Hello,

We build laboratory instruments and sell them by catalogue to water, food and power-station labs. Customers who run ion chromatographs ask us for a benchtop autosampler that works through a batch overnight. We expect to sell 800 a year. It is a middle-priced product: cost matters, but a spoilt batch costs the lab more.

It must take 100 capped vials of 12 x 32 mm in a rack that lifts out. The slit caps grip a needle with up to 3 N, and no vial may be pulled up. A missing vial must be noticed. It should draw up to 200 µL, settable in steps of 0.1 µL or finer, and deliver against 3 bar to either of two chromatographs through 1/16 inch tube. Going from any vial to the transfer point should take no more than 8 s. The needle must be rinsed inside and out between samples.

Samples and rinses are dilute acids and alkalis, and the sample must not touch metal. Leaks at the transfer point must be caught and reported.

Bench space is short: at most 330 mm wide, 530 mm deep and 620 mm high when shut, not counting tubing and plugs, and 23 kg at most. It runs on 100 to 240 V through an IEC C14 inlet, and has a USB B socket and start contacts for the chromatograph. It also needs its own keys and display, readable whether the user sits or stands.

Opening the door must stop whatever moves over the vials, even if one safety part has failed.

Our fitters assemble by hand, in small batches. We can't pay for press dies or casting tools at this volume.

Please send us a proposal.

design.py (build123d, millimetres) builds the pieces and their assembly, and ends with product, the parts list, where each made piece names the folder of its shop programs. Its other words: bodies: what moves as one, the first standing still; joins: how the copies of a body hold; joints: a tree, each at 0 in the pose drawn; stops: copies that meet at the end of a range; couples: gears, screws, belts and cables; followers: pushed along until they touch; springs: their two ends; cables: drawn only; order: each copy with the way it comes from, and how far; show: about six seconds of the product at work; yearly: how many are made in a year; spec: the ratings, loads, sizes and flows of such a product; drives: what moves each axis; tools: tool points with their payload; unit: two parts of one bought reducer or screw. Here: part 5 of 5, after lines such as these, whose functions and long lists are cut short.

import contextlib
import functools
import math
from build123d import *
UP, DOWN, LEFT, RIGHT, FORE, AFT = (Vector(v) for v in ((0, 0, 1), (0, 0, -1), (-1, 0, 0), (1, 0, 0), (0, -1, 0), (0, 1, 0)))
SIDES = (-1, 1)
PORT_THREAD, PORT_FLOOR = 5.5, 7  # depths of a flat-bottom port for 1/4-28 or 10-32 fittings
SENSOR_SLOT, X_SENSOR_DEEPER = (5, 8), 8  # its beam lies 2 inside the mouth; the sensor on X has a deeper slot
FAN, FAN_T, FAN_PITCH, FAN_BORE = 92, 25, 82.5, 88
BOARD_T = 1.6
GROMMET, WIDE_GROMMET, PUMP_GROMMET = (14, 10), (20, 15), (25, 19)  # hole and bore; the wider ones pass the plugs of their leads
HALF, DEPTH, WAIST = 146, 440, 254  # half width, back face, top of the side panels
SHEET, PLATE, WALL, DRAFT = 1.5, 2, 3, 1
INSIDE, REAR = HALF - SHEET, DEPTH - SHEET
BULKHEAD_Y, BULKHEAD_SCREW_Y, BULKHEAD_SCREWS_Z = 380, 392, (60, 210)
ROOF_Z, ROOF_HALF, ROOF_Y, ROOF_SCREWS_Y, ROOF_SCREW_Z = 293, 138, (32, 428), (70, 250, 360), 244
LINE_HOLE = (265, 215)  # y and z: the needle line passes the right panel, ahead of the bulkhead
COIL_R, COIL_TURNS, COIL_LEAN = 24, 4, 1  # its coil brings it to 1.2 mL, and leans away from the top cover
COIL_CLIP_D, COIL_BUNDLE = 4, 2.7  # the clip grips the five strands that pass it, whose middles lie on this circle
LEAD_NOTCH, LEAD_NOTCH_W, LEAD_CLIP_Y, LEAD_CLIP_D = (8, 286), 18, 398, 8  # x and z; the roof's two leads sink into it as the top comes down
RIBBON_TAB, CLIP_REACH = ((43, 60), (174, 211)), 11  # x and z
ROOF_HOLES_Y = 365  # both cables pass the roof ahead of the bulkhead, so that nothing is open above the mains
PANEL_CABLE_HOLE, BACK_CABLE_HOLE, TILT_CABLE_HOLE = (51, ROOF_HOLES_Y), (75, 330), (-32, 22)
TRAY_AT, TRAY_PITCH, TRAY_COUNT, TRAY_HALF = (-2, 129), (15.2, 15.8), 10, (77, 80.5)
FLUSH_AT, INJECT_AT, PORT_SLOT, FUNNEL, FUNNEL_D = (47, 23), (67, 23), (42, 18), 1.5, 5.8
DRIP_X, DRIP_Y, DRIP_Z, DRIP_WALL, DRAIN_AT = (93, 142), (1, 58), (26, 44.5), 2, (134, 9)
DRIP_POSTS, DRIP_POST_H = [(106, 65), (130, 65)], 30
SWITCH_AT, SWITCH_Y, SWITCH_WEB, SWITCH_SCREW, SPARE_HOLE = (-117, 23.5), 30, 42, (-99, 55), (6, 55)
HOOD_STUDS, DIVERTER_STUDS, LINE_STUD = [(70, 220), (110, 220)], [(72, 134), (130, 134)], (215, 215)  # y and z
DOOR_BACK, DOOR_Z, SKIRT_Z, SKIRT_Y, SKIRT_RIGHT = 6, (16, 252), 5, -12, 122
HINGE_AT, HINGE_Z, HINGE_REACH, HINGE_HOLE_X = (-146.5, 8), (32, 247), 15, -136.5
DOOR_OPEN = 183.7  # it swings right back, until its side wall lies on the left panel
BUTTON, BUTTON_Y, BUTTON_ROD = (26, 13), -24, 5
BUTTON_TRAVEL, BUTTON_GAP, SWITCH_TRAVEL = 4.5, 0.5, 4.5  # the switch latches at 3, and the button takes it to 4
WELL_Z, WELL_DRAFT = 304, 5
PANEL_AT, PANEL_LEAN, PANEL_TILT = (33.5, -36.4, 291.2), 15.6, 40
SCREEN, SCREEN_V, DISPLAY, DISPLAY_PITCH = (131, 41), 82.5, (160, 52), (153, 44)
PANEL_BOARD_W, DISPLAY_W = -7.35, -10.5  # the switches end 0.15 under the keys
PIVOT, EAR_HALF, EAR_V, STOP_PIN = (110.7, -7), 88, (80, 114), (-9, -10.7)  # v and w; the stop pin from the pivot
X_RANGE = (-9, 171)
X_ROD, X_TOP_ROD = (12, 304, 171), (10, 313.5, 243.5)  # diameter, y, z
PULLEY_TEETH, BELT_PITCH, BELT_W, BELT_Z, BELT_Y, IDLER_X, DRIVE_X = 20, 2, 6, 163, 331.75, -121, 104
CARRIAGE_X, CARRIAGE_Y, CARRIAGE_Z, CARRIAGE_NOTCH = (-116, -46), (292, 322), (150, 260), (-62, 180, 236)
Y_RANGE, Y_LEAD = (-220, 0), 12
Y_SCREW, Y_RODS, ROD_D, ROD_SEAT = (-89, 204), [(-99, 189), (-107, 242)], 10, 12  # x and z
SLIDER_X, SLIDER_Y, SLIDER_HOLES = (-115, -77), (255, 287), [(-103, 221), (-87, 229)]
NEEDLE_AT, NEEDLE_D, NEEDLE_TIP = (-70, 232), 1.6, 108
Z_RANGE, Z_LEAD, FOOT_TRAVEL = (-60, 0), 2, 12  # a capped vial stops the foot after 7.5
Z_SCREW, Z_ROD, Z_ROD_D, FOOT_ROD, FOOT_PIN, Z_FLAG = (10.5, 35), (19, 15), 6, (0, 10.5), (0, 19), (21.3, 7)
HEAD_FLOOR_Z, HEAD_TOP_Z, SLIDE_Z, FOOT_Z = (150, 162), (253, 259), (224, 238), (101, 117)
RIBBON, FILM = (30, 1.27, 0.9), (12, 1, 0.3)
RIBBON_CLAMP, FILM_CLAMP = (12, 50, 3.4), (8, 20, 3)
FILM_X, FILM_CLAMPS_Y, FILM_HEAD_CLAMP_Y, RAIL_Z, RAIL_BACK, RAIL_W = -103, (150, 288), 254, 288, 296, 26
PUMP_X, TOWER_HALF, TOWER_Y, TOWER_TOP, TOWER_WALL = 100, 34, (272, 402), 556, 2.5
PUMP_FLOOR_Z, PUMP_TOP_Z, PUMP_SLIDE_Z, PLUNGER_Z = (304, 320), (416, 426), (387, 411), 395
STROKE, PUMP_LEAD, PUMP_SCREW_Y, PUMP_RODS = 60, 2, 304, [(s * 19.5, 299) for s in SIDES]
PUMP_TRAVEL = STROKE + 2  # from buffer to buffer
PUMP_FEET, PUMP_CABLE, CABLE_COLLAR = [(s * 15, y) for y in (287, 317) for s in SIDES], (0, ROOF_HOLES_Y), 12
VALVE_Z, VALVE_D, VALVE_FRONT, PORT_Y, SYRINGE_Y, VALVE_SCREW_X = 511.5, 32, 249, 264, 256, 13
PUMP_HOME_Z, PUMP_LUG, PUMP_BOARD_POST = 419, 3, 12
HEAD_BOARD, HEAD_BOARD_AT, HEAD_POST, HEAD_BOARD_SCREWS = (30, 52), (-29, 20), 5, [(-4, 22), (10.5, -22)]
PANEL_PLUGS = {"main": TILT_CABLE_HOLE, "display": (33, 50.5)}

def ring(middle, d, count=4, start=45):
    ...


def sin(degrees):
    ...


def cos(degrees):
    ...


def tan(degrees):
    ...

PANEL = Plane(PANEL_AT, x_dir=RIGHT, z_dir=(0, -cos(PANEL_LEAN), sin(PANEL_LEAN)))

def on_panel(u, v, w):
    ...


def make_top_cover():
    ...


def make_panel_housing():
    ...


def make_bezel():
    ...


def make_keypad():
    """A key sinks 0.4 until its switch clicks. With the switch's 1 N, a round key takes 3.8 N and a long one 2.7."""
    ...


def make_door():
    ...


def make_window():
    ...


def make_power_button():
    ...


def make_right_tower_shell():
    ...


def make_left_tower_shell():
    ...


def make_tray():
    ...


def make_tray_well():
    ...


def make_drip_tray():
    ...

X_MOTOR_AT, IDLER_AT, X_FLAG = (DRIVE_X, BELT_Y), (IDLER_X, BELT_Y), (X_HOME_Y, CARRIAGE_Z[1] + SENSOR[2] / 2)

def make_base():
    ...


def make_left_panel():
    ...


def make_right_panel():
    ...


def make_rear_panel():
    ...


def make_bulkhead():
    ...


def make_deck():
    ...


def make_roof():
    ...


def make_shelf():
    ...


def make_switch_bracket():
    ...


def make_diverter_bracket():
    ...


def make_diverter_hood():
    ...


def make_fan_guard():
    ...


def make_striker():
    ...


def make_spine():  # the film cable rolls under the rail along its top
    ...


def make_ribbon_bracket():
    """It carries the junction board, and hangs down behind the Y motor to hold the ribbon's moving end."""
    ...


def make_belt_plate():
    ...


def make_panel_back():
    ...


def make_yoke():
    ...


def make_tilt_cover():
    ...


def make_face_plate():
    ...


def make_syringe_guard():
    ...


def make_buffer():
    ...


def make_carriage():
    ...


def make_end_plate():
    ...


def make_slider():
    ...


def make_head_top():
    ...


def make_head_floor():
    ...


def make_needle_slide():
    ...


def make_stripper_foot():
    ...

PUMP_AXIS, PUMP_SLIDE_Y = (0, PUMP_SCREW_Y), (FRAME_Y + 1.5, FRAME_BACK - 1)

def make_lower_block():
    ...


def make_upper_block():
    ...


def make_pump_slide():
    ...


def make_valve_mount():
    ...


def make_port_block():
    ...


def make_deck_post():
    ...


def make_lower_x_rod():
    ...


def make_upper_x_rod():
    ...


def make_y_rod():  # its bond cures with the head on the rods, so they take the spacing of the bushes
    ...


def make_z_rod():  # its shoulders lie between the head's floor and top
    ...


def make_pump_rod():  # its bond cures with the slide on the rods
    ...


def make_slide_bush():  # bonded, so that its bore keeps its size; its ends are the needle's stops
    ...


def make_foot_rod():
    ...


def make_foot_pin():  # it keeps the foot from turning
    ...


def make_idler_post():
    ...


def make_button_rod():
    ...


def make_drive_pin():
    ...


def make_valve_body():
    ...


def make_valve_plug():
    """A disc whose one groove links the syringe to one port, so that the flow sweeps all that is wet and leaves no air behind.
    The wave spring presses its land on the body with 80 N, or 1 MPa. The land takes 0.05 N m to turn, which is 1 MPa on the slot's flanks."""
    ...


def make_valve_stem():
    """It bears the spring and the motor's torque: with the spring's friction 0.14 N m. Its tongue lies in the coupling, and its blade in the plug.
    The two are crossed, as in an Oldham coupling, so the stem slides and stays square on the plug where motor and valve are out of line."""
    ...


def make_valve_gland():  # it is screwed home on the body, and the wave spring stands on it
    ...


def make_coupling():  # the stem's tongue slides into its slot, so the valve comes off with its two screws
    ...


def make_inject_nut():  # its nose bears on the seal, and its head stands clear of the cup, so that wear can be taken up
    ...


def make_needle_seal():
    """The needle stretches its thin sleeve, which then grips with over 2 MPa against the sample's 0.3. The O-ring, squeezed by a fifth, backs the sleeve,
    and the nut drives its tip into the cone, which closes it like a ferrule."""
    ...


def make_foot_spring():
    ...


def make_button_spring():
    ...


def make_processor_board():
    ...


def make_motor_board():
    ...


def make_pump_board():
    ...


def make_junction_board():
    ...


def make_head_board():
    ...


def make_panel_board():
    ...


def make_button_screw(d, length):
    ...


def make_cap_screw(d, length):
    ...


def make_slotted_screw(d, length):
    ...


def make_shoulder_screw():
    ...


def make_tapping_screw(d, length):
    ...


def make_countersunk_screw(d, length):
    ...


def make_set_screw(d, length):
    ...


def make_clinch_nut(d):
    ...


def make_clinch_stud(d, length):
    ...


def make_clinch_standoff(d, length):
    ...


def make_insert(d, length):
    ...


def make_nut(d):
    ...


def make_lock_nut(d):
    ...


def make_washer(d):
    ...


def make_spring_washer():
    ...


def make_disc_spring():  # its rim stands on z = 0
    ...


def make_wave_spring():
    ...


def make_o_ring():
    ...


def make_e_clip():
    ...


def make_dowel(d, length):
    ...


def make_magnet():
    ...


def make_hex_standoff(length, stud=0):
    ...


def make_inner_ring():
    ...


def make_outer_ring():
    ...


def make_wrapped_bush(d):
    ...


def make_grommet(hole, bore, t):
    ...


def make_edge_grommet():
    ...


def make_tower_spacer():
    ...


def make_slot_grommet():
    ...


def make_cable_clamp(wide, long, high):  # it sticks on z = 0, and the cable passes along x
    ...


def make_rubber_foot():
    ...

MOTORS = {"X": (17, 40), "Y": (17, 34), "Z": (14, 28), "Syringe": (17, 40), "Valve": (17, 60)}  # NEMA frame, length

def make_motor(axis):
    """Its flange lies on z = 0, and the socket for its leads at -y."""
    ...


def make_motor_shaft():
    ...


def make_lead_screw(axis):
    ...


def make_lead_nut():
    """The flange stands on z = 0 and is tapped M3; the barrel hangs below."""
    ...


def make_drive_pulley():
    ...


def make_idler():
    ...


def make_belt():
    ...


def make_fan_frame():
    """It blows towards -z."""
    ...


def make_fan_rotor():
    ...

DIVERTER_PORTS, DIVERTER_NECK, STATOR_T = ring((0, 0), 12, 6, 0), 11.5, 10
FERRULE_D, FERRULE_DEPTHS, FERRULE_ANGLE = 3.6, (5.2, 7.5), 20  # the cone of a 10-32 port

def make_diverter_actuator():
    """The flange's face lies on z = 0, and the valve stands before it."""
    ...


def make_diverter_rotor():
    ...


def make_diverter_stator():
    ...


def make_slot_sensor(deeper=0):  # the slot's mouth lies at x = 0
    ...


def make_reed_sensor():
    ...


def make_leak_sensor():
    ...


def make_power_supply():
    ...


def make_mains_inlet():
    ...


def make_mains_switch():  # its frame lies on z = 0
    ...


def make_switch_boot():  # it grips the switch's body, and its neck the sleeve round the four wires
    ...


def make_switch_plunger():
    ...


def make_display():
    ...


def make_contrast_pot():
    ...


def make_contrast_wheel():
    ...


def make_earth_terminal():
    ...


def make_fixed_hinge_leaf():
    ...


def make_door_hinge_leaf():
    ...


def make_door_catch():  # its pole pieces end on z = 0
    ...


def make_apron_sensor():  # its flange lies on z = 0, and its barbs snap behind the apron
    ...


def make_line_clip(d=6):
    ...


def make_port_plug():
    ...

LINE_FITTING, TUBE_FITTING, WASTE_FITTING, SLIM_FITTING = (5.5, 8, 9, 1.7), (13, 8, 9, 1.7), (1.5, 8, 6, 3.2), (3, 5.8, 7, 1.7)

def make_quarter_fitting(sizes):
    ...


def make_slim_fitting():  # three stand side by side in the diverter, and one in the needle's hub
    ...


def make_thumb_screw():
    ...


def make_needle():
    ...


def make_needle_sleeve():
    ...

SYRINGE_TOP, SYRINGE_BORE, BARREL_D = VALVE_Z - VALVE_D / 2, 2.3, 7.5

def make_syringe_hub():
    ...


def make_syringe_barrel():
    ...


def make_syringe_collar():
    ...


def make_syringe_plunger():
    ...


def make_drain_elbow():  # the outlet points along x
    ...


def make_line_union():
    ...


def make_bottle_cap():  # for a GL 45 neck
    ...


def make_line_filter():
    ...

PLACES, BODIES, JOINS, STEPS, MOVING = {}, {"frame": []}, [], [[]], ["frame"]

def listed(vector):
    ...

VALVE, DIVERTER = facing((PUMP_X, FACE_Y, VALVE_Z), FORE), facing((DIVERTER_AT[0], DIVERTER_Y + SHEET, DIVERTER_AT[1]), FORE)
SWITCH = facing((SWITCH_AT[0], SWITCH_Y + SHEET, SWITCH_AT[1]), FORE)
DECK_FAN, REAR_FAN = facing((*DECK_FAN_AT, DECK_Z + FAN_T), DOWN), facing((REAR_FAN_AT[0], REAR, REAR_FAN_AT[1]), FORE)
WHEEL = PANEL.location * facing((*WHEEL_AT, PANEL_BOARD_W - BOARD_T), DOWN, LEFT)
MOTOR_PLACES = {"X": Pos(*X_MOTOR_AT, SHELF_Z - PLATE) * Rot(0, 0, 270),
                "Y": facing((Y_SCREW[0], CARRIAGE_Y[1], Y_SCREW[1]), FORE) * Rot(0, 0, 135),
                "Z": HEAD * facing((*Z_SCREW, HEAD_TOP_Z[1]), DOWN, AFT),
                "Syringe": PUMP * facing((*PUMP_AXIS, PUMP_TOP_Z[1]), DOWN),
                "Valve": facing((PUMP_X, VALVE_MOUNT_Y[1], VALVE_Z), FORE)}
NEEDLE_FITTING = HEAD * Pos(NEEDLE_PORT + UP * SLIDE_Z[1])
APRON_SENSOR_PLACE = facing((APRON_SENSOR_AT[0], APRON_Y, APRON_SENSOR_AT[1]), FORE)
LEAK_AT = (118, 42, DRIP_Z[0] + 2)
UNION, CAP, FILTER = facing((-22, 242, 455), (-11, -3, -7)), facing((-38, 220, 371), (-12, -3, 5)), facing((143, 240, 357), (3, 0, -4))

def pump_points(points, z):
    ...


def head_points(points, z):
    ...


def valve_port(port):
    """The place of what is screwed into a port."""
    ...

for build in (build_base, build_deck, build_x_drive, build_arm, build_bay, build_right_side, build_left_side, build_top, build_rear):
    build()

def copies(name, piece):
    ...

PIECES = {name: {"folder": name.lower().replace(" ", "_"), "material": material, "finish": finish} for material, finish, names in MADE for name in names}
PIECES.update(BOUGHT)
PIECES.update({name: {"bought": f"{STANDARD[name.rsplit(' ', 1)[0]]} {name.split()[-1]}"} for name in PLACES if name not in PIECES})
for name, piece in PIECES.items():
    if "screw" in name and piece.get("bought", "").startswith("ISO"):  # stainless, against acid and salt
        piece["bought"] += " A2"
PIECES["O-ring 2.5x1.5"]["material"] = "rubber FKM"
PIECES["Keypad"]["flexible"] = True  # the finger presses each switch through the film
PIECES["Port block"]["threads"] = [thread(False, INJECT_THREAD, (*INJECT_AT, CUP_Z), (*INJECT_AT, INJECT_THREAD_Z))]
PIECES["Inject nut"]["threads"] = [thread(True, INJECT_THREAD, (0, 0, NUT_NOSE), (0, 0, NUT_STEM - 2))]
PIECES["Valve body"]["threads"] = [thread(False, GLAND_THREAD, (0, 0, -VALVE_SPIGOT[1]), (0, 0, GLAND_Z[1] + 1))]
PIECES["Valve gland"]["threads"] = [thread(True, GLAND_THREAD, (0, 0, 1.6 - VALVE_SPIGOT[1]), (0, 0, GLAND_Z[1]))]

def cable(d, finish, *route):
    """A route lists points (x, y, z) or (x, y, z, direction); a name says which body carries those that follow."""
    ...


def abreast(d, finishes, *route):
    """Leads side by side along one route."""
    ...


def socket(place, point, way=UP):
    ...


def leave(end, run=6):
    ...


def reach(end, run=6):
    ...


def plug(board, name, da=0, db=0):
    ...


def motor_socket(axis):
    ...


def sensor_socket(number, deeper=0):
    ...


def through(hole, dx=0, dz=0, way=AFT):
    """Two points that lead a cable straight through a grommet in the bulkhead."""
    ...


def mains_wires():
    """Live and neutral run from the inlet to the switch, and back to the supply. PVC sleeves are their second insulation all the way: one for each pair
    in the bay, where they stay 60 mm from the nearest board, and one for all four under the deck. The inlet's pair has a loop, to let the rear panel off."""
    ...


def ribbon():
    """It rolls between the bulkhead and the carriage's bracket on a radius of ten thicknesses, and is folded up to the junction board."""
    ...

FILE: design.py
def film_cable():
    """It is clamped under the spine's rail and on the head board, and rolls between them on a radius of 29 thicknesses."""
    (count, pitch, thick), cores, half = FILM, [], FILM_CLAMP[0] / 2 + 0.5
    upper, lower = RAIL_Z - PLATE - FILM_CLAMP[2] / 2, HEAD_TOP_Z[1] + HEAD_POST + BOARD_T + FILM_CLAMP[2] / 2
    for k in range(count):
        along = (k - (count - 1) / 2) * pitch
        x, (start, end) = FILM_X + along, [(plug(board, "film", along)[0] + UP * 0.6, FORE) for board in ("junction", "head")]
        cores.append(cable(thick, "#b4c4ba plastic", "arm", *leave(start, 5), *[(x, y + s * half, upper, FORE) for y in FILM_CLAMPS_Y[::-1] for s in SIDES[::-1]],
                           "head", *[(x, FILM_HEAD_CLAMP_Y + s * half, lower, AFT) for s in SIDES], *reach(end, 2)))
    return cores


def leads():
    grey, black = "grey plastic", "black plastic"
    poles, windings = ("red plastic", black), (black, "green plastic", "red plastic", "yellow plastic")
    up_to = lambda name, y: [(-133, y, 110), (-136, y + 3, plug("motor", name)[0].Z - 16), *reach(plug("motor", name), 7)]
    to_roof = lambda x, dz: [*[(LEAD_NOTCH[0], y, LEAD_NOTCH[1] + dz, FORE) for y in (LEAD_CLIP_Y + 6, LEAD_CLIP_Y - 6, BULKHEAD_Y + 1)],
                             *[(at, ROOF_HOLES_Y + 4, 278 + dz, RIGHT) for at in (LEAD_NOTCH[0] + 15, x - 13)], *[(x, ROOF_HOLES_Y, ROOF_Z + up, UP) for up in (-4, 3)]]
    return [
        cable(4, grey, *leave(plug("processor", "motors"), 12), (-95, 404, 80), (-104, 416, 118), *reach(plug("motor", "main"), 10)),
        cable(3.5, grey, *leave(plug("processor", "pump"), 12), (14, 412, 110), (12, 418, 264, UP), *to_roof(PUMP_X, -1.6), (PUMP_X, ROOF_HOLES_Y, WELL_Z + CABLE_COLLAR + 2, UP),
              *reach(plug("pump", "main"), 10)),
        *abreast(2.4, (grey, black), *leave(plug("processor", "panel"), 12), (10, 420, 110), (12, 423, 266, UP), *to_roof(PANEL_CABLE_HOLE[0], 2), (51, 353, 308, FORE),
              (51, 95, 305, FORE), (54, 60, 318), (BACK_CABLE_HOLE[0], 36, BACK_CABLE_HOLE[1], FORE), (BACK_CABLE_HOLE[0], 25, BACK_CABLE_HOLE[1], FORE),
                 (92, 16, 320), (78, 16, 302), (40, 19, 298), "panel", *reach(plug("panel", "main"), 21)),
        *abreast(0.8, (grey, grey), "panel", *leave(plug("panel", "display"), 6), *reach(socket(PANEL.location, (PANEL_PLUGS["display"][0], SCREEN_V - 19.5, DISPLAY_W - BOARD_T - 2), DOWN), 2)),
        *abreast(1.2, windings, *leave(motor_socket("X"), 12), (52, 340, 122), (-22, 356, 119), *through("middle", 1.5, 1.5), (-40, 408, 118), *reach(plug("motor", "x motor"), 9)),
        *abreast(1.2, poles, *leave(socket(DECK_FAN, (0.2 - FAN / 2, 0, 12), LEFT), 3), (-50, 350, 103), *through("middle", -2, -1.5), (-70, 398, 116), (-122, 400, 125), (-134, 405, 148), *reach(plug("motor", "deck fan"), 7)),
        *abreast(1.2, poles, *leave(socket(REAR_FAN, (0.2 - FAN / 2, 0, 12), LEFT), 4), (-130, 416, 178), *reach(plug("motor", "rear fan"), 9)),
        cable(3.5, black, *leave(socket(DIVERTER, (0, -9, -99), DOWN), 30), (130, 208, 150), (138.5, 225, 100), (137, 250, 68), (128, 322, 65), (62, 350, 64), *through("right", 1.5, 1.5), (26, 403, 78),
              (-30, 410, 100), (-56, 414, 124), *reach(plug("motor", "diverter"), 9)),
        *abreast(1.2, (*poles, "yellow plastic"), *leave(socket(Pos(LEAK_AT), (0, 0, 8)), 5), (116, 60, 56), (106, 110, 48), (104, 296, 56), (54, 345, 59), *through("right", -2, -1.5), (22, 393, 66), (-100, 388, 78), *up_to("leak", 404)),
        *abreast(1.2, poles, *leave(socket(PLACES["Reed sensor"][0], (0, 0.5, 0), DOWN), 8), (-60, 120, 30), (-104, 320, 52), *through("left", 1.5), (-124, 400, 78), *up_to("door", 408)),
        *abreast(1.2, poles, *leave(socket(APRON_SENSOR_PLACE, (0, 0, -14.5), DOWN), 8), (-58, 120, 34), (-102, 320, 56), *through("left", 0, 2.8), (-126, 402, 80), *up_to("shut", 410)),
        *abreast(1.2, poles, *leave(socket(PLACES["Reed sensor"][1], (12, 0, 3), RIGHT), 20), (-100, 320, 60), *through("left", -1.5), (-128, 398, 78), *up_to("tray", 406)),
        *abreast(1.2, windings, "arm", *leave(motor_socket("Y"), 10), (-56, 343, 233), (-47, 333, 250, UP), (-47, 330, 274, UP), (-55, 329, 283, LEFT), *reach(plug("junction", "motor"), 8)),
        cable(1.4, black, "arm", *leave(sensor_socket(1, X_SENSOR_DEEPER), 6), (-90, 320, 281), *reach(plug("junction", "x home"), 9)),
        cable(1.4, black, "arm", *leave(sensor_socket(1), 4), (-101, 299, 272, RIGHT), (-78, 318, 281), *reach(plug("junction", "y home"), 9)),
        *abreast(1.2, windings, "head", *leave(motor_socket("Z"), 9), *reach(plug("head", "motor"), 9)),
        cable(1.4, black, "head", *leave(sensor_socket(2), 10), (-76, 244, 282), *reach(plug("head", "home"), 10)),
        cable(1.4, black, "head", *leave(sensor_socket(3), 10), (-83, 234, 281), *reach(plug("head", "vial"), 9)),
        *abreast(1.2, windings, *leave(motor_socket("Syringe"), 16), (106, 360, 440), *reach(plug("pump", "syringe"), 10)),
        *abreast(1.2, windings, *leave(motor_socket("Valve"), 14), (93, 366, 436), *reach(plug("pump", "valve"), 10)),
        cable(2, grey, *leave(socket(MOTOR_PLACES["Valve"], (0, -15, -MOTORS["Valve"][1] - 6), FORE), 14), (84, 372, 360), *reach(plug("pump", "encoder"), 10)),
        cable(1.2, black, *leave(sensor_socket(4), 2), (PUMP_X, 335.5, 428), (PUMP_X, 343, 435), (116, 360, 418), (120, 360, 345), *reach(plug("pump", "home"), 9)),
    ]

def tubes():
    clear, white = "#e8e8e6 plastic", "#eceef6 plastic"
    seated = lambda place, sizes, run: leave(socket(place, (0, 0, -PORT_FLOOR)), PORT_FLOOR + sizes[0] + sizes[2] + run)
    port = lambda name: seated(valve_port(name), LINE_FITTING, 5)
    diverter = lambda k: socket(DIVERTER, (*DIVERTER_PORTS[k], DIVERTER_NECK + STATOR_T - FERRULE_DEPTHS[1]))
    along = lambda place, *heights: [(*socket(place, (0, 0, z))[0], Plane(place).z_dir * math.copysign(1, heights[1] - heights[0])) for z in heights]
    clip = Vector(INSIDE - COIL_CLIP_D / 2 - 1.2, LINE_STUD[0], LINE_STUD[1] + CLIP_REACH)
    wound = lambda x, r, a: (x - r * (1 - cos(a)) * tan(COIL_LEAN), clip.Y - r * sin(a), clip.Z + COIL_R - r * cos(a), FORE * cos(a) + UP * sin(a))
    last, *turns = ring((clip.X, COIL_R), COIL_BUNDLE, COIL_TURNS + 1, 0)
    coil = [*[wound(*turn, a) for turn in turns for a in range(0, 360, 60)], wound(*last, 0)]
    outlet = lambda k, z, *floor: [*leave(diverter(k), 23), (111 + 4 * k, 4, 160), (124 + 2 * k, 10, 85), (INSIDE - 3, 12, z, RIGHT), (HALF + 3, 12, z, RIGHT), *floor]
    return [
        # The needle line, 1/16 inch FEP of 1 mm bore, from port C down the right side, through its grommet and by its coil to the fitting in the needle's hub.
        # Its free loop lies over the diverter's hood, and lets the needle down in the left front corner.
        cable(1.6, clear, *port("C"), (168, 270, 452), (195, 280, 411), (213, 300, 364), (213, 330, 320), (197, 345, 275), (182, 305, 232),
              *[(HALF + k, LINE_HOLE[0] + k, LINE_HOLE[1], (LEFT + FORE).normalized()) for k in (8, -3.5)], (138.5, 246, 217), *coil, (132, 175, 229), (127, 115, 242), (110, 86, 268),
              "head", (NEEDLE_AT[0] + 16, NEEDLE_AT[1] - 5, 278, LEFT), "needle", *reach(socket(NEEDLE_FITTING, (0, 0, -FERRULE_DEPTHS[1])), 20)),
        # The flush line, from port E by its union and the bottle's cap to the filter
        cable(1.6, clear, *port("E"), (46, 259, 485), (10, 250, 471), *along(UNION, -14, 0)),
        cable(3, white, *along(UNION, 0, 14), (-60, 230, 426), (-77, 222, 398), (-74, 214, 383), *along(CAP, 12, -1.5, -24),
              (19, 226, 362), (52, 232, 371), (85, 238, 376), (120, 240, 372), *along(FILTER, -4, 20)),
        # The inject line enters the diverter between the two outlets to the chromatographs; the flush port's waste falls into the drain.
        cable(1.6, white, *seated(PLACES["Tube fitting"][0], TUBE_FITTING, 5), (128, 18, 78), (131, 10, 115), (118, 8, 152), *reach(diverter(4), 23)),
        cable(1.6, "black plastic", *outlet(3, 63.5, (176, -8, 44), (212, -30, 22), (245, -40, 16), (300, -48, 1))),
        cable(1.6, "grey plastic", *outlet(5, 60.5, (166, -8, 46), (178, -42, 22), (192, -66, 6), (200, -90, 1))),
        cable(3.1, white, *seated(PLACES["Waste fitting"][0], WASTE_FITTING, 6), (122, 18, 46), (*DRAIN_AT, DRIP_Z[0] + 2, DOWN)),
        # The transfer port's drain ends just above the tray's floor, at the mouth of the leak sensor's groove.
        cable(3.1, white, *seated(PLACES["Waste fitting"][1], WASTE_FITTING, 6), (113, 28, 65), *[(LEAK_AT[0], LEAK_AT[1] - 7.5, LEAK_AT[2] + up, DOWN) for up in (20, 2)]),
        cable(13, "#e2e2dc plastic", *leave(socket(PLACES["Drain elbow"][0], (24, 0, 7), RIGHT), 2), (162, -52, 7), (200, -56, 7), (240, -42, 7), (268, -12, 7), (285, 41, 7), (293, 129, 7), (293, 240, 7),
              (273, 321, 7), (235, 420, 7)),
    ]


CABLES = mains_wires() + ribbon() + film_cable() + leads() + tubes()


def joint(name, kind, on, moves, at, axis, span=None, **more):
    return {"name": name, "type": kind, "on": on, "moves": moves, "at": listed(at), "axis": listed(axis), **({"range": list(span)} if span else {}), **more}


def spindle(body, on, place, axis):
    return joint(body, "hinge", on, body, place.position, axis)


def over(x, y):
    """The X and Y that bring the needle over this point."""
    return {"x": round(x - NEEDLE_AT[0], 1), "y": round(y - NEEDLE_AT[1], 1)}


def drive(name, by, rated, peak, speed):
    return {"joint": name, "by": by, "rated": rated, "peak": peak, "speed": speed, "brake": False}


VIAL = (TRAY_AT[0] + TRAY_PITCH[0] / 2, TRAY_AT[1] - 1.5 * TRAY_PITCH[1])


if __name__ == "__main__":
    assembly = Compound(children=[
        *copies("Base", make_base()),  # Base
        *copies("Rubber foot", make_rubber_foot()),  # Rubber foot
        *copies("Deck post", make_deck_post()),  # Deck post
        *copies("Hex spacer M3x30", make_hex_standoff(DRIP_POST_H)),  # Hex spacer M3x30
        *copies("Earth terminal", make_earth_terminal()),  # Earth terminal
        *copies("Spring washer", make_spring_washer()),  # Spring washer
        *copies("Line clip", make_line_clip()),  # Line clip
        *copies("Processor board", make_processor_board()),  # Processor board
        *copies("Reed sensor", make_reed_sensor()),  # Reed sensor
        *copies("Deck", make_deck()),  # Deck
        *copies("Apron sensor", make_apron_sensor()),  # Apron sensor
        *copies("Port block", make_port_block()),  # Port block
        *copies("Needle seal", make_needle_seal()),  # Needle seal
        *copies("Inject nut", make_inject_nut()),  # Inject nut
        *copies("Tube fitting", make_quarter_fitting(TUBE_FITTING)),  # Tube fitting
        *copies("Waste fitting", make_quarter_fitting(WASTE_FITTING)),  # Waste fitting
        *copies("Switch bracket", make_switch_bracket()),  # Switch bracket
        *copies("Mains switch", make_mains_switch()),  # Mains switch
        *copies("Switch plunger", make_switch_plunger()),  # Switch plunger
        *copies("Switch boot", make_switch_boot()),  # Switch boot
        *copies("Tray well", make_tray_well()),  # Tray well
        *copies("Fan", make_fan_frame()),  # Fan
        *copies("Fan rotor", make_fan_rotor()),  # Fan rotor
        *copies("Fan guard", make_fan_guard()),  # Fan guard
        *copies("Drip tray", make_drip_tray()),  # Drip tray
        *copies("Leak sensor", make_leak_sensor()),  # Leak sensor
        *copies("Drain elbow", make_drain_elbow()),  # Drain elbow
        *copies("Shelf", make_shelf()),  # Shelf
        *copies("X motor", make_motor("X")),  # X motor
        *copies("X motor shaft", make_motor_shaft()),  # X motor shaft
        *copies("Idler post", make_idler_post()),  # Idler post
        *copies("Drive pulley", make_drive_pulley()),  # Drive pulley
        *copies("Idler", make_idler()),  # Idler
        *copies("Belt", make_belt()),  # Belt
        *copies("Tray", make_tray()),  # Tray
        *copies("Carriage", make_carriage()),  # Carriage
        *copies("Bush 12", make_wrapped_bush(12)),  # Bush 12
        *copies("Bush 10", make_wrapped_bush(10)),  # Bush 10
        *copies("Y motor", make_motor("Y")),  # Y motor
        *copies("Y screw", make_lead_screw("Y")),  # Y screw
        *copies("Y nut", make_lead_nut()),  # Y nut
        *copies("Ribbon bracket", make_ribbon_bracket()),  # Ribbon bracket
        *copies("Ribbon clamp", make_cable_clamp(*RIBBON_CLAMP)),  # Ribbon clamp
        *copies("Y rod", make_y_rod()),  # Y rod
        *copies("Slot sensor", make_slot_sensor()),  # Slot sensor
        *copies("Deep slot sensor", make_slot_sensor(X_SENSOR_DEEPER)),  # Deep slot sensor
        *copies("Hex standoff M3x5", make_hex_standoff(HEAD_POST, 6)),  # Hex standoff M3x5
        *copies("Junction board", make_junction_board()),  # Junction board
        *copies("Head board", make_head_board()),  # Head board
        *copies("Film clamp", make_cable_clamp(*FILM_CLAMP)),  # Film clamp
        *copies("Buffer", make_buffer()),  # Buffer
        *copies("Slider", make_slider()),  # Slider
        *copies("Head top", make_head_top()),  # Head top
        *copies("Z motor", make_motor("Z")),  # Z motor
        *copies("Z screw", make_lead_screw("Z")),  # Z screw
        *copies("Z nut", make_lead_nut()),  # Z nut
        *copies("Needle slide", make_needle_slide()),  # Needle slide
        *copies("Slide bush", make_slide_bush()),  # Slide bush
        *copies("Needle", make_needle()),  # Needle
        *copies("Needle sleeve", make_needle_sleeve()),  # Needle sleeve
        *copies("Foot rod", make_foot_rod()),  # Foot rod
        *copies("Head floor", make_head_floor()),  # Head floor
        *copies("Z rod", make_z_rod()),  # Z rod
        *copies("Foot spring", make_foot_spring()),  # Foot spring
        *copies("Stripper foot", make_stripper_foot()),  # Stripper foot
        *copies("Foot pin", make_foot_pin()),  # Foot pin
        *copies("End plate", make_end_plate()),  # End plate
        *copies("Bearing inner ring", make_inner_ring()),  # Bearing inner ring
        *copies("Bearing outer ring", make_outer_ring()),  # Bearing outer ring
        *copies("Spine", make_spine()),  # Spine
        *copies("Lower X rod", make_lower_x_rod()),  # Lower X rod
        *copies("Upper X rod", make_upper_x_rod()),  # Upper X rod
        *copies("Shoulder screw", make_shoulder_screw()),  # Shoulder screw
        *copies("Belt plate", make_belt_plate()),  # Belt plate
        *copies("Bulkhead", make_bulkhead()),  # Bulkhead
        *copies("Grommet 2", make_grommet(*GROMMET, PLATE)),  # Grommet 2
        *copies("Wide grommet 2", make_grommet(*WIDE_GROMMET, PLATE)),  # Wide grommet 2
        *copies("Edge grommet", make_edge_grommet()),  # Edge grommet
        *copies("Slot grommet", make_slot_grommet()),  # Slot grommet
        *copies("Power supply", make_power_supply()),  # Power supply
        *copies("Motor board", make_motor_board()),  # Motor board
        *copies("Right panel", make_right_panel()),  # Right panel
        *copies("Diverter bracket", make_diverter_bracket()),  # Diverter bracket
        *copies("Diverter actuator", make_diverter_actuator()),  # Diverter actuator
        *copies("Diverter stator", make_diverter_stator()),  # Diverter stator
        *copies("Diverter rotor", make_diverter_rotor()),  # Diverter rotor
        *copies("Slim fitting", make_slim_fitting()),  # Slim fitting
        *copies("Diverter hood", make_diverter_hood()),  # Diverter hood
        *copies("Left panel", make_left_panel()),  # Left panel
        *copies("Fixed hinge leaf", make_fixed_hinge_leaf()),  # Fixed hinge leaf
        *copies("Door hinge leaf", make_door_hinge_leaf()),  # Door hinge leaf
        *copies("Door", make_door()),  # Door
        *copies("Window", make_window()),  # Window
        *copies("Striker", make_striker()),  # Striker
        *copies("Door catch", make_door_catch()),  # Door catch
        *copies("Power button", make_power_button()),  # Power button
        *copies("Button rod", make_button_rod()),  # Button rod
        *copies("Button spring", make_button_spring()),  # Button spring
        *copies("Rear panel", make_rear_panel()),  # Rear panel
        *copies("Grommet 1.5", make_grommet(*GROMMET, SHEET)),  # Grommet 1.5
        *copies("Mains inlet", make_mains_inlet()),  # Mains inlet
        *copies("Roof", make_roof()),  # Roof
        *copies("Wide grommet 1.5", make_grommet(*WIDE_GROMMET, SHEET)),  # Wide grommet 1.5
        *copies("Pump grommet", make_grommet(*PUMP_GROMMET, SHEET)),  # Pump grommet
        *copies("Lead clip", make_line_clip(LEAD_CLIP_D)),  # Lead clip
        *copies("Coil clip", make_line_clip(COIL_CLIP_D)),  # Coil clip
        *copies("Top cover", make_top_cover()),  # Top cover
        *copies("Tower spacer", make_tower_spacer()),  # Tower spacer
        *copies("Upper block", make_upper_block()),  # Upper block
        *copies("Syringe motor", make_motor("Syringe")),  # Syringe motor
        *copies("Syringe screw", make_lead_screw("Syringe")),  # Syringe screw
        *copies("Syringe nut", make_lead_nut()),  # Syringe nut
        *copies("Pump slide", make_pump_slide()),  # Pump slide
        *copies("Drive pin", make_drive_pin()),  # Drive pin
        *copies("Lower block", make_lower_block()),  # Lower block
        *copies("Pump rod", make_pump_rod()),  # Pump rod
        *copies("Face plate", make_face_plate()),  # Face plate
        *copies("Hex standoff M3x12", make_hex_standoff(PUMP_BOARD_POST, 6)),  # Hex standoff M3x12
        *copies("Pump board", make_pump_board()),  # Pump board
        *copies("Valve mount", make_valve_mount()),  # Valve mount
        *copies("Valve motor", make_motor("Valve")),  # Valve motor
        *copies("Valve motor shaft", make_motor_shaft()),  # Valve motor shaft
        *copies("Coupling", make_coupling()),  # Coupling
        *copies("Valve body", make_valve_body()),  # Valve body
        *copies("Valve plug", make_valve_plug()),  # Valve plug
        *copies("Valve stem", make_valve_stem()),  # Valve stem
        *copies("Wave spring", make_wave_spring()),  # Wave spring
        *copies("Valve gland", make_valve_gland()),  # Valve gland
        *copies("Line fitting", make_quarter_fitting(LINE_FITTING)),  # Line fitting
        *copies("Port plug", make_port_plug()),  # Port plug
        *copies("Syringe hub", make_syringe_hub()),  # Syringe hub
        *copies("Syringe barrel", make_syringe_barrel()),  # Syringe barrel
        *copies("Syringe collar", make_syringe_collar()),  # Syringe collar
        *copies("Syringe plunger", make_syringe_plunger()),  # Syringe plunger
        *copies("Thumb screw", make_thumb_screw()),  # Thumb screw
        *copies("Syringe guard", make_syringe_guard()),  # Syringe guard
        *copies("Left tower shell", make_left_tower_shell()),  # Left tower shell
        *copies("Right tower shell", make_right_tower_shell()),  # Right tower shell
        *copies("Yoke", make_yoke()),  # Yoke
        *copies("Tilt cover", make_tilt_cover()),  # Tilt cover
        *copies("Disc spring", make_disc_spring()),  # Disc spring
        *copies("Bezel", make_bezel()),  # Bezel
        *copies("Keypad", make_keypad()),  # Keypad
        *copies("Panel board", make_panel_board()),  # Panel board
        *copies("Contrast pot", make_contrast_pot()),  # Contrast pot
        *copies("Contrast wheel", make_contrast_wheel()),  # Contrast wheel
        *copies("Display", make_display()),  # Display
        *copies("Panel back", make_panel_back()),  # Panel back
        *copies("Panel housing", make_panel_housing()),  # Panel housing
        *copies("Line union", make_line_union()),  # Line union
        *copies("Bottle cap", make_bottle_cap()),  # Bottle cap
        *copies("Line filter", make_line_filter()),  # Line filter
        *copies("Button screw M3x4", make_button_screw(3, 4)),  # Button screw M3x4
        *copies("Button screw M3x5", make_button_screw(3, 5)),  # Button screw M3x5
        *copies("Button screw M3x6", make_button_screw(3, 6)),  # Button screw M3x6
        *copies("Button screw M3x8", make_button_screw(3, 8)),  # Button screw M3x8
        *copies("Button screw M3x10", make_button_screw(3, 10)),  # Button screw M3x10
        *copies("Button screw M3x12", make_button_screw(3, 12)),  # Button screw M3x12
        *copies("Button screw M3x20", make_button_screw(3, 20)),  # Button screw M3x20
        *copies("Button screw M4x8", make_button_screw(4, 8)),  # Button screw M4x8
        *copies("Button screw M4x10", make_button_screw(4, 10)),  # Button screw M4x10
        *copies("Button screw M4x12", make_button_screw(4, 12)),  # Button screw M4x12
        *copies("Button screw M4x20", make_button_screw(4, 20)),  # Button screw M4x20
        *copies("Button screw M4x30", make_button_screw(4, 30)),  # Button screw M4x30
        *copies("Button screw M4x35", make_button_screw(4, 35)),  # Button screw M4x35
        *copies("Cap screw M3x10", make_cap_screw(3, 10)),  # Cap screw M3x10
        *copies("Cap screw M3x30", make_cap_screw(3, 30)),  # Cap screw M3x30
        *copies("Cap screw M3x35", make_cap_screw(3, 35)),  # Cap screw M3x35
        *copies("Cap screw M4x8", make_cap_screw(4, 8)),  # Cap screw M4x8
        *copies("Cap screw M4x10", make_cap_screw(4, 10)),  # Cap screw M4x10
        *copies("Clinch nut M3", make_clinch_nut(3)),  # Clinch nut M3
        *copies("Clinch nut M4", make_clinch_nut(4)),  # Clinch nut M4
        *copies("Clinch nut M6", make_clinch_nut(6)),  # Clinch nut M6
        *copies("Clinch standoff M3x6", make_clinch_standoff(3, 6)),  # Clinch standoff M3x6
        *copies("Clinch standoff M3x10", make_clinch_standoff(3, 10)),  # Clinch standoff M3x10
        *copies("Clinch standoff M3x20", make_clinch_standoff(3, 20)),  # Clinch standoff M3x20
        *copies("Clinch standoff M4x8", make_clinch_standoff(4, 8)),  # Clinch standoff M4x8
        *copies("Clinch stud M3x6", make_clinch_stud(3, 6)),  # Clinch stud M3x6
        *copies("Clinch stud M3x8", make_clinch_stud(3, 8)),  # Clinch stud M3x8
        *copies("Clinch stud M3x12", make_clinch_stud(3, 12)),  # Clinch stud M3x12
        *copies("Clinch stud M4x10", make_clinch_stud(4, 10)),  # Clinch stud M4x10
        *copies("Clinch stud M4x15", make_clinch_stud(4, 15)),  # Clinch stud M4x15
        *copies("Countersunk screw M3x8", make_countersunk_screw(3, 8)),  # Countersunk screw M3x8
        *copies("Dowel 3x8", make_dowel(3, 8)),  # Dowel 3x8
        *copies("Dowel 3x12", make_dowel(3, 12)),  # Dowel 3x12
        *copies("Dowel 3x35", make_dowel(3, 35)),  # Dowel 3x35
        *copies("E-clip 4", make_e_clip()),  # E-clip 4
        *copies("Insert M3x4", make_insert(3, 4)),  # Insert M3x4
        *copies("Insert M4x6", make_insert(4, 6)),  # Insert M4x6
        *copies("Lock nut M3", make_lock_nut(3)),  # Lock nut M3
        *copies("Magnet 6x3", make_magnet()),  # Magnet 6x3
        *copies("Nut M3", make_nut(3)),  # Nut M3
        *copies("Nut M4", make_nut(4)),  # Nut M4
        *copies("Nylon washer M3", make_washer(3)),  # Nylon washer M3
        *copies("O-ring 2.5x1.5", make_o_ring()),  # O-ring 2.5x1.5
        *copies("Set screw M3x5", make_set_screw(3, 5)),  # Set screw M3x5
        *copies("Slotted screw M3x35", make_slotted_screw(3, 35)),  # Slotted screw M3x35
        *copies("Tapping screw 2.2x6.5", make_tapping_screw(2.2, 6.5)),  # Tapping screw 2.2x6.5
        *copies("Tapping screw 2.9x9.5", make_tapping_screw(2.9, 9.5)),  # Tapping screw 2.9x9.5
        *copies("Washer M3", make_washer(3)),  # Washer M3
        *copies("Washer M4", make_washer(4)),  # Washer M4
    ])

product = {
    "name": "Chromatography autosampler",
    "yearly": 800,
    "pieces": PIECES,
    "bodies": BODIES,
    "joins": JOINS,
    # Homing: Z rises, X seeks its sensor's edge at X = 2 (to the right if it is dark, else to the left), and then Y runs back between the tray's handles.
    # That is clear from wherever a hand can push the head. Ahead of Y = -20 the controller keeps X between -4 and 140.
    "joints": [
        joint("x", "slide", "frame", "arm", (CARRIAGE_X[0], *X_ROD[1:]), RIGHT, X_RANGE),
        joint("y", "slide", "arm", "head", (Y_RODS[0][0], SLIDER_Y[0], Y_RODS[0][1]), AFT, Y_RANGE),
        joint("z", "slide", "head", "needle", head_points([Z_ROD], SLIDE_Z[0])[0], UP, Z_RANGE, after=over(*FLUSH_AT)),
        joint("foot", "slide", "head", "foot", head_points([FOOT_ROD], HEAD_FLOOR_Z[0])[0], UP, (-FOOT_TRAVEL, 0)),
        joint("syringe", "slide", "frame", "plunger", pump_points([PUMP_AXIS], PLUNGER_Z)[0], UP, (-PUMP_TRAVEL, 0)),
        joint("valve", "hinge", "frame", "valve", VALVE.position, FORE, (-60, 240)),
        joint("diverter", "hinge", "frame", "diverter", DIVERTER.position, FORE, (0, 60)),
        spindle("x pulley", "frame", MOTOR_PLACES["X"], UP),
        spindle("idler", "frame", Pos(*IDLER_AT, BELT_Z), UP),
        spindle("y screw", "arm", MOTOR_PLACES["Y"], AFT),
        spindle("z screw", "head", MOTOR_PLACES["Z"], UP),
        spindle("syringe screw", "frame", MOTOR_PLACES["Syringe"], UP),
        spindle("deck fan", "frame", DECK_FAN, UP),
        spindle("rear fan", "frame", REAR_FAN, AFT),
        joint("door", "hinge", "frame", "door", (*HINGE_AT, HINGE_Z[0]), DOWN, (0, DOOR_OPEN), holds_by=["Door catch-1", "Striker-1"]),
        joint("button", "slide", "door", "button", (SWITCH_AT[0], 0, SWITCH_AT[1]), AFT, (0, BUTTON_TRAVEL)),
        joint("switch plunger", "slide", "frame", "switch plunger", SWITCH.position, AFT, (0, SWITCH_TRAVEL)),
        joint("panel", "hinge", "frame", "panel", on_panel(0, *PIVOT), LEFT, (0, PANEL_TILT), holds_by=["Disc spring-1", "Tilt cover-1"]),
        spindle("contrast wheel", "panel", WHEEL, PANEL.z_dir),
    ],
    "stops": [{"joint": name, "at": at, "between": list(between)} for name, at, *between in (
        ("x", X_RANGE[0], "Carriage-1", "Buffer-3"), ("x", X_RANGE[1], "Carriage-1", "Buffer-4"), ("y", Y_RANGE[0], "Slider-1", "Buffer-2"), ("y", 0, "Slider-1", "Buffer-1"),
        ("z", Z_RANGE[0], "Slide bush-1", "Head floor-1"), ("z", 0, "Slide bush-1", "Head top-1"),
        ("syringe", -PUMP_TRAVEL, "Pump slide-1", "Buffer-7"), ("syringe", 0, "Pump slide-1", "Buffer-5"),
        ("door", 0, "Door catch-1", "Striker-1"), ("door", DOOR_OPEN, "Door-1", "Left panel-1"),
        ("button", 0, "E-clip 4-3", "Door-1"), ("button", BUTTON_TRAVEL, "Power button-1", "Door-1"),
        ("panel", 0, "Clinch stud M3x6-1", "Yoke-1"), ("panel", PANEL_TILT, "Clinch stud M3x6-1", "Yoke-1"))],
    "couples": [
        {"follows": "x pulley", "drive": "x", "ratio": 360 / (PULLEY_TEETH * BELT_PITCH), "between": ["Drive pulley-1", "Belt plate-2"], "belt": "Belt-1"},
        {"follows": "idler", "drive": "x pulley", "between": ["Idler-1", "Drive pulley-1"], "belt": "Belt-1"},
        *[{"follows": f"{axis.lower()} screw", "drive": axis.lower(), "ratio": -360 / lead, "between": [f"{axis} screw-1", f"{axis} nut-1"], "unit": True}
          for axis, lead in (("Y", Y_LEAD), ("Z", Z_LEAD), ("Syringe", PUMP_LEAD))],
    ],
    "followers": [{"joint": "foot", "between": ["E-clip 4-2", "Needle slide-1"], "toward": -1},
                  {"joint": "switch plunger", "between": ["Switch plunger-1", "Button rod-1"], "toward": -1}],
    "springs": [{"copy": "Foot spring-1", "from": ["head", listed(head_points([FOOT_ROD], HEAD_FLOOR_Z[0])[0])], "to": ["foot", listed(head_points([FOOT_ROD], FOOT_Z[1])[0])]},
                {"copy": "Button spring-1", "from": ["door", [SWITCH_AT[0], SKIRT_Y, SWITCH_AT[1]]], "to": ["button", [SWITCH_AT[0], BUTTON_Y + 2, SWITCH_AT[1]]]}],
    # The steppers are rated at half their holding torque.
    "drives": [drive("x", ["X motor-1", "X motor shaft-1"], 33, 60, 150), drive("y", ["Y motor-1", "Y screw-1"], 40, 75, 120), drive("z", ["Z motor-1", "Z screw-1"], 38, 70, 30),
               drive("syringe", ["Syringe motor-1", "Syringe screw-1"], 130, 240, 10), drive("valve", ["Valve motor-1", "Valve motor shaft-1"], 0.32, 0.6, 360),
               drive("diverter", ["Diverter actuator-1", "Diverter rotor-1"], 0.7, 1, 300)],
    "tools": [{"on": "Needle-1", "at": [*NEEDLE_AT, NEEDLE_TIP], "payload_kg": 0.05}],
    # Mains, 100 to 240 V, 2 A: fused inlet, two-pole push switch, supply. Earth runs from the inlet to the stud in the base, and from there
    # to the supply, its 0 V and the rear panel. The other steel pieces are bonded by their screws, on masked seats.
    # 24 V, 6.5 A from the supply to the motor board, and on through the processor board to the pump board. Each of the three has its own converter for 5 V, 1 A.
    # Motor board: four A4988 drivers. X motor (1.2 A) and diverter actuator (1 A) have their own leads. Y (1 A, three cores a phase) goes by the ribbon to the junction
    # board, and Z (0.8 A, two cores a phase) on by the film cable to the head board; both bring back the X, Y and Z home sensors and the vial sensor.
    # Both fans (0.12 A each) and the two door sensors, the tray sensor and the leak sensor plug in here.
    # The door has two channels, each with its own magnet. The base's reed switch feeds the relay that powers the X, Y and Z drivers; the processor reads the
    # apron's, compares it with the relay's output, and stays stopped if they differ. The magnetic catch is on the door's right edge, 190 mm from both.
    # The Stop key sets a latch on the processor board, which holds every driver's enable line off until the processor clears it and homes again. No axis has a brake.
    # Pump board: two TMC2660C drivers (2.2 A) for the syringe (1.7 A) and valve (2.1 A) motors, and inputs for the home sensor, the valve's encoder and the latch.
    # Its controller sets their currents by SPI: full for one motor at a time while it moves, a quarter at rest. The tower then has 2.5 W at rest and 4 W in a run.
    # Panel board: 5 V and a serial line from the processor board; it scans the keys and drives the display and the run lamp.
    "cables": CABLES,
    "order": STEPS[0],  # set screws, and the screws of the arm, the pump and the fans, go in with thread locker

    "show": [{"move": {"door": 100}, "seconds": 1}, {"move": over(*VIAL), "seconds": 1}, {"move": {"z": -44}, "seconds": 0.7}, {"move": {"syringe": -45}, "seconds": 1},
             {"move": {"z": 0}, "seconds": 0.5}, {"move": {**over(*INJECT_AT), "diverter": 60}, "seconds": 0.8}, {"move": {"z": -47.5}, "seconds": 0.5},
             {"move": {"syringe": 0}, "seconds": 0.8}, {"move": {"z": 0, "valve": 240}, "seconds": 0.6}, {"move": {"x": 0, "y": 0, "syringe": -30}, "seconds": 1}],
    "spec": {"grams": 20000, "volts": 230, "watts": 150,
             "work": [{"drive": "syringe", "by": "motor", "out": "syringe", "travel": STROKE, "newtons": 20, "rated": 130},
                      {"drive": "z", "by": "motor", "out": "z", "travel": -Z_RANGE[0], "newtons": 20, "rated": 38}],
             "flows": [{"of": "water", "bar": 3, "in": [PUMP_X, SYRINGE_Y, SYRINGE_TOP], "out": listed(valve_port(port).position), "open": {"valve": angle}, "shut": {"valve": angle - 30}, "bore": 1}
                       for port, angle in (("C", 0), ("E", 240))]},
}
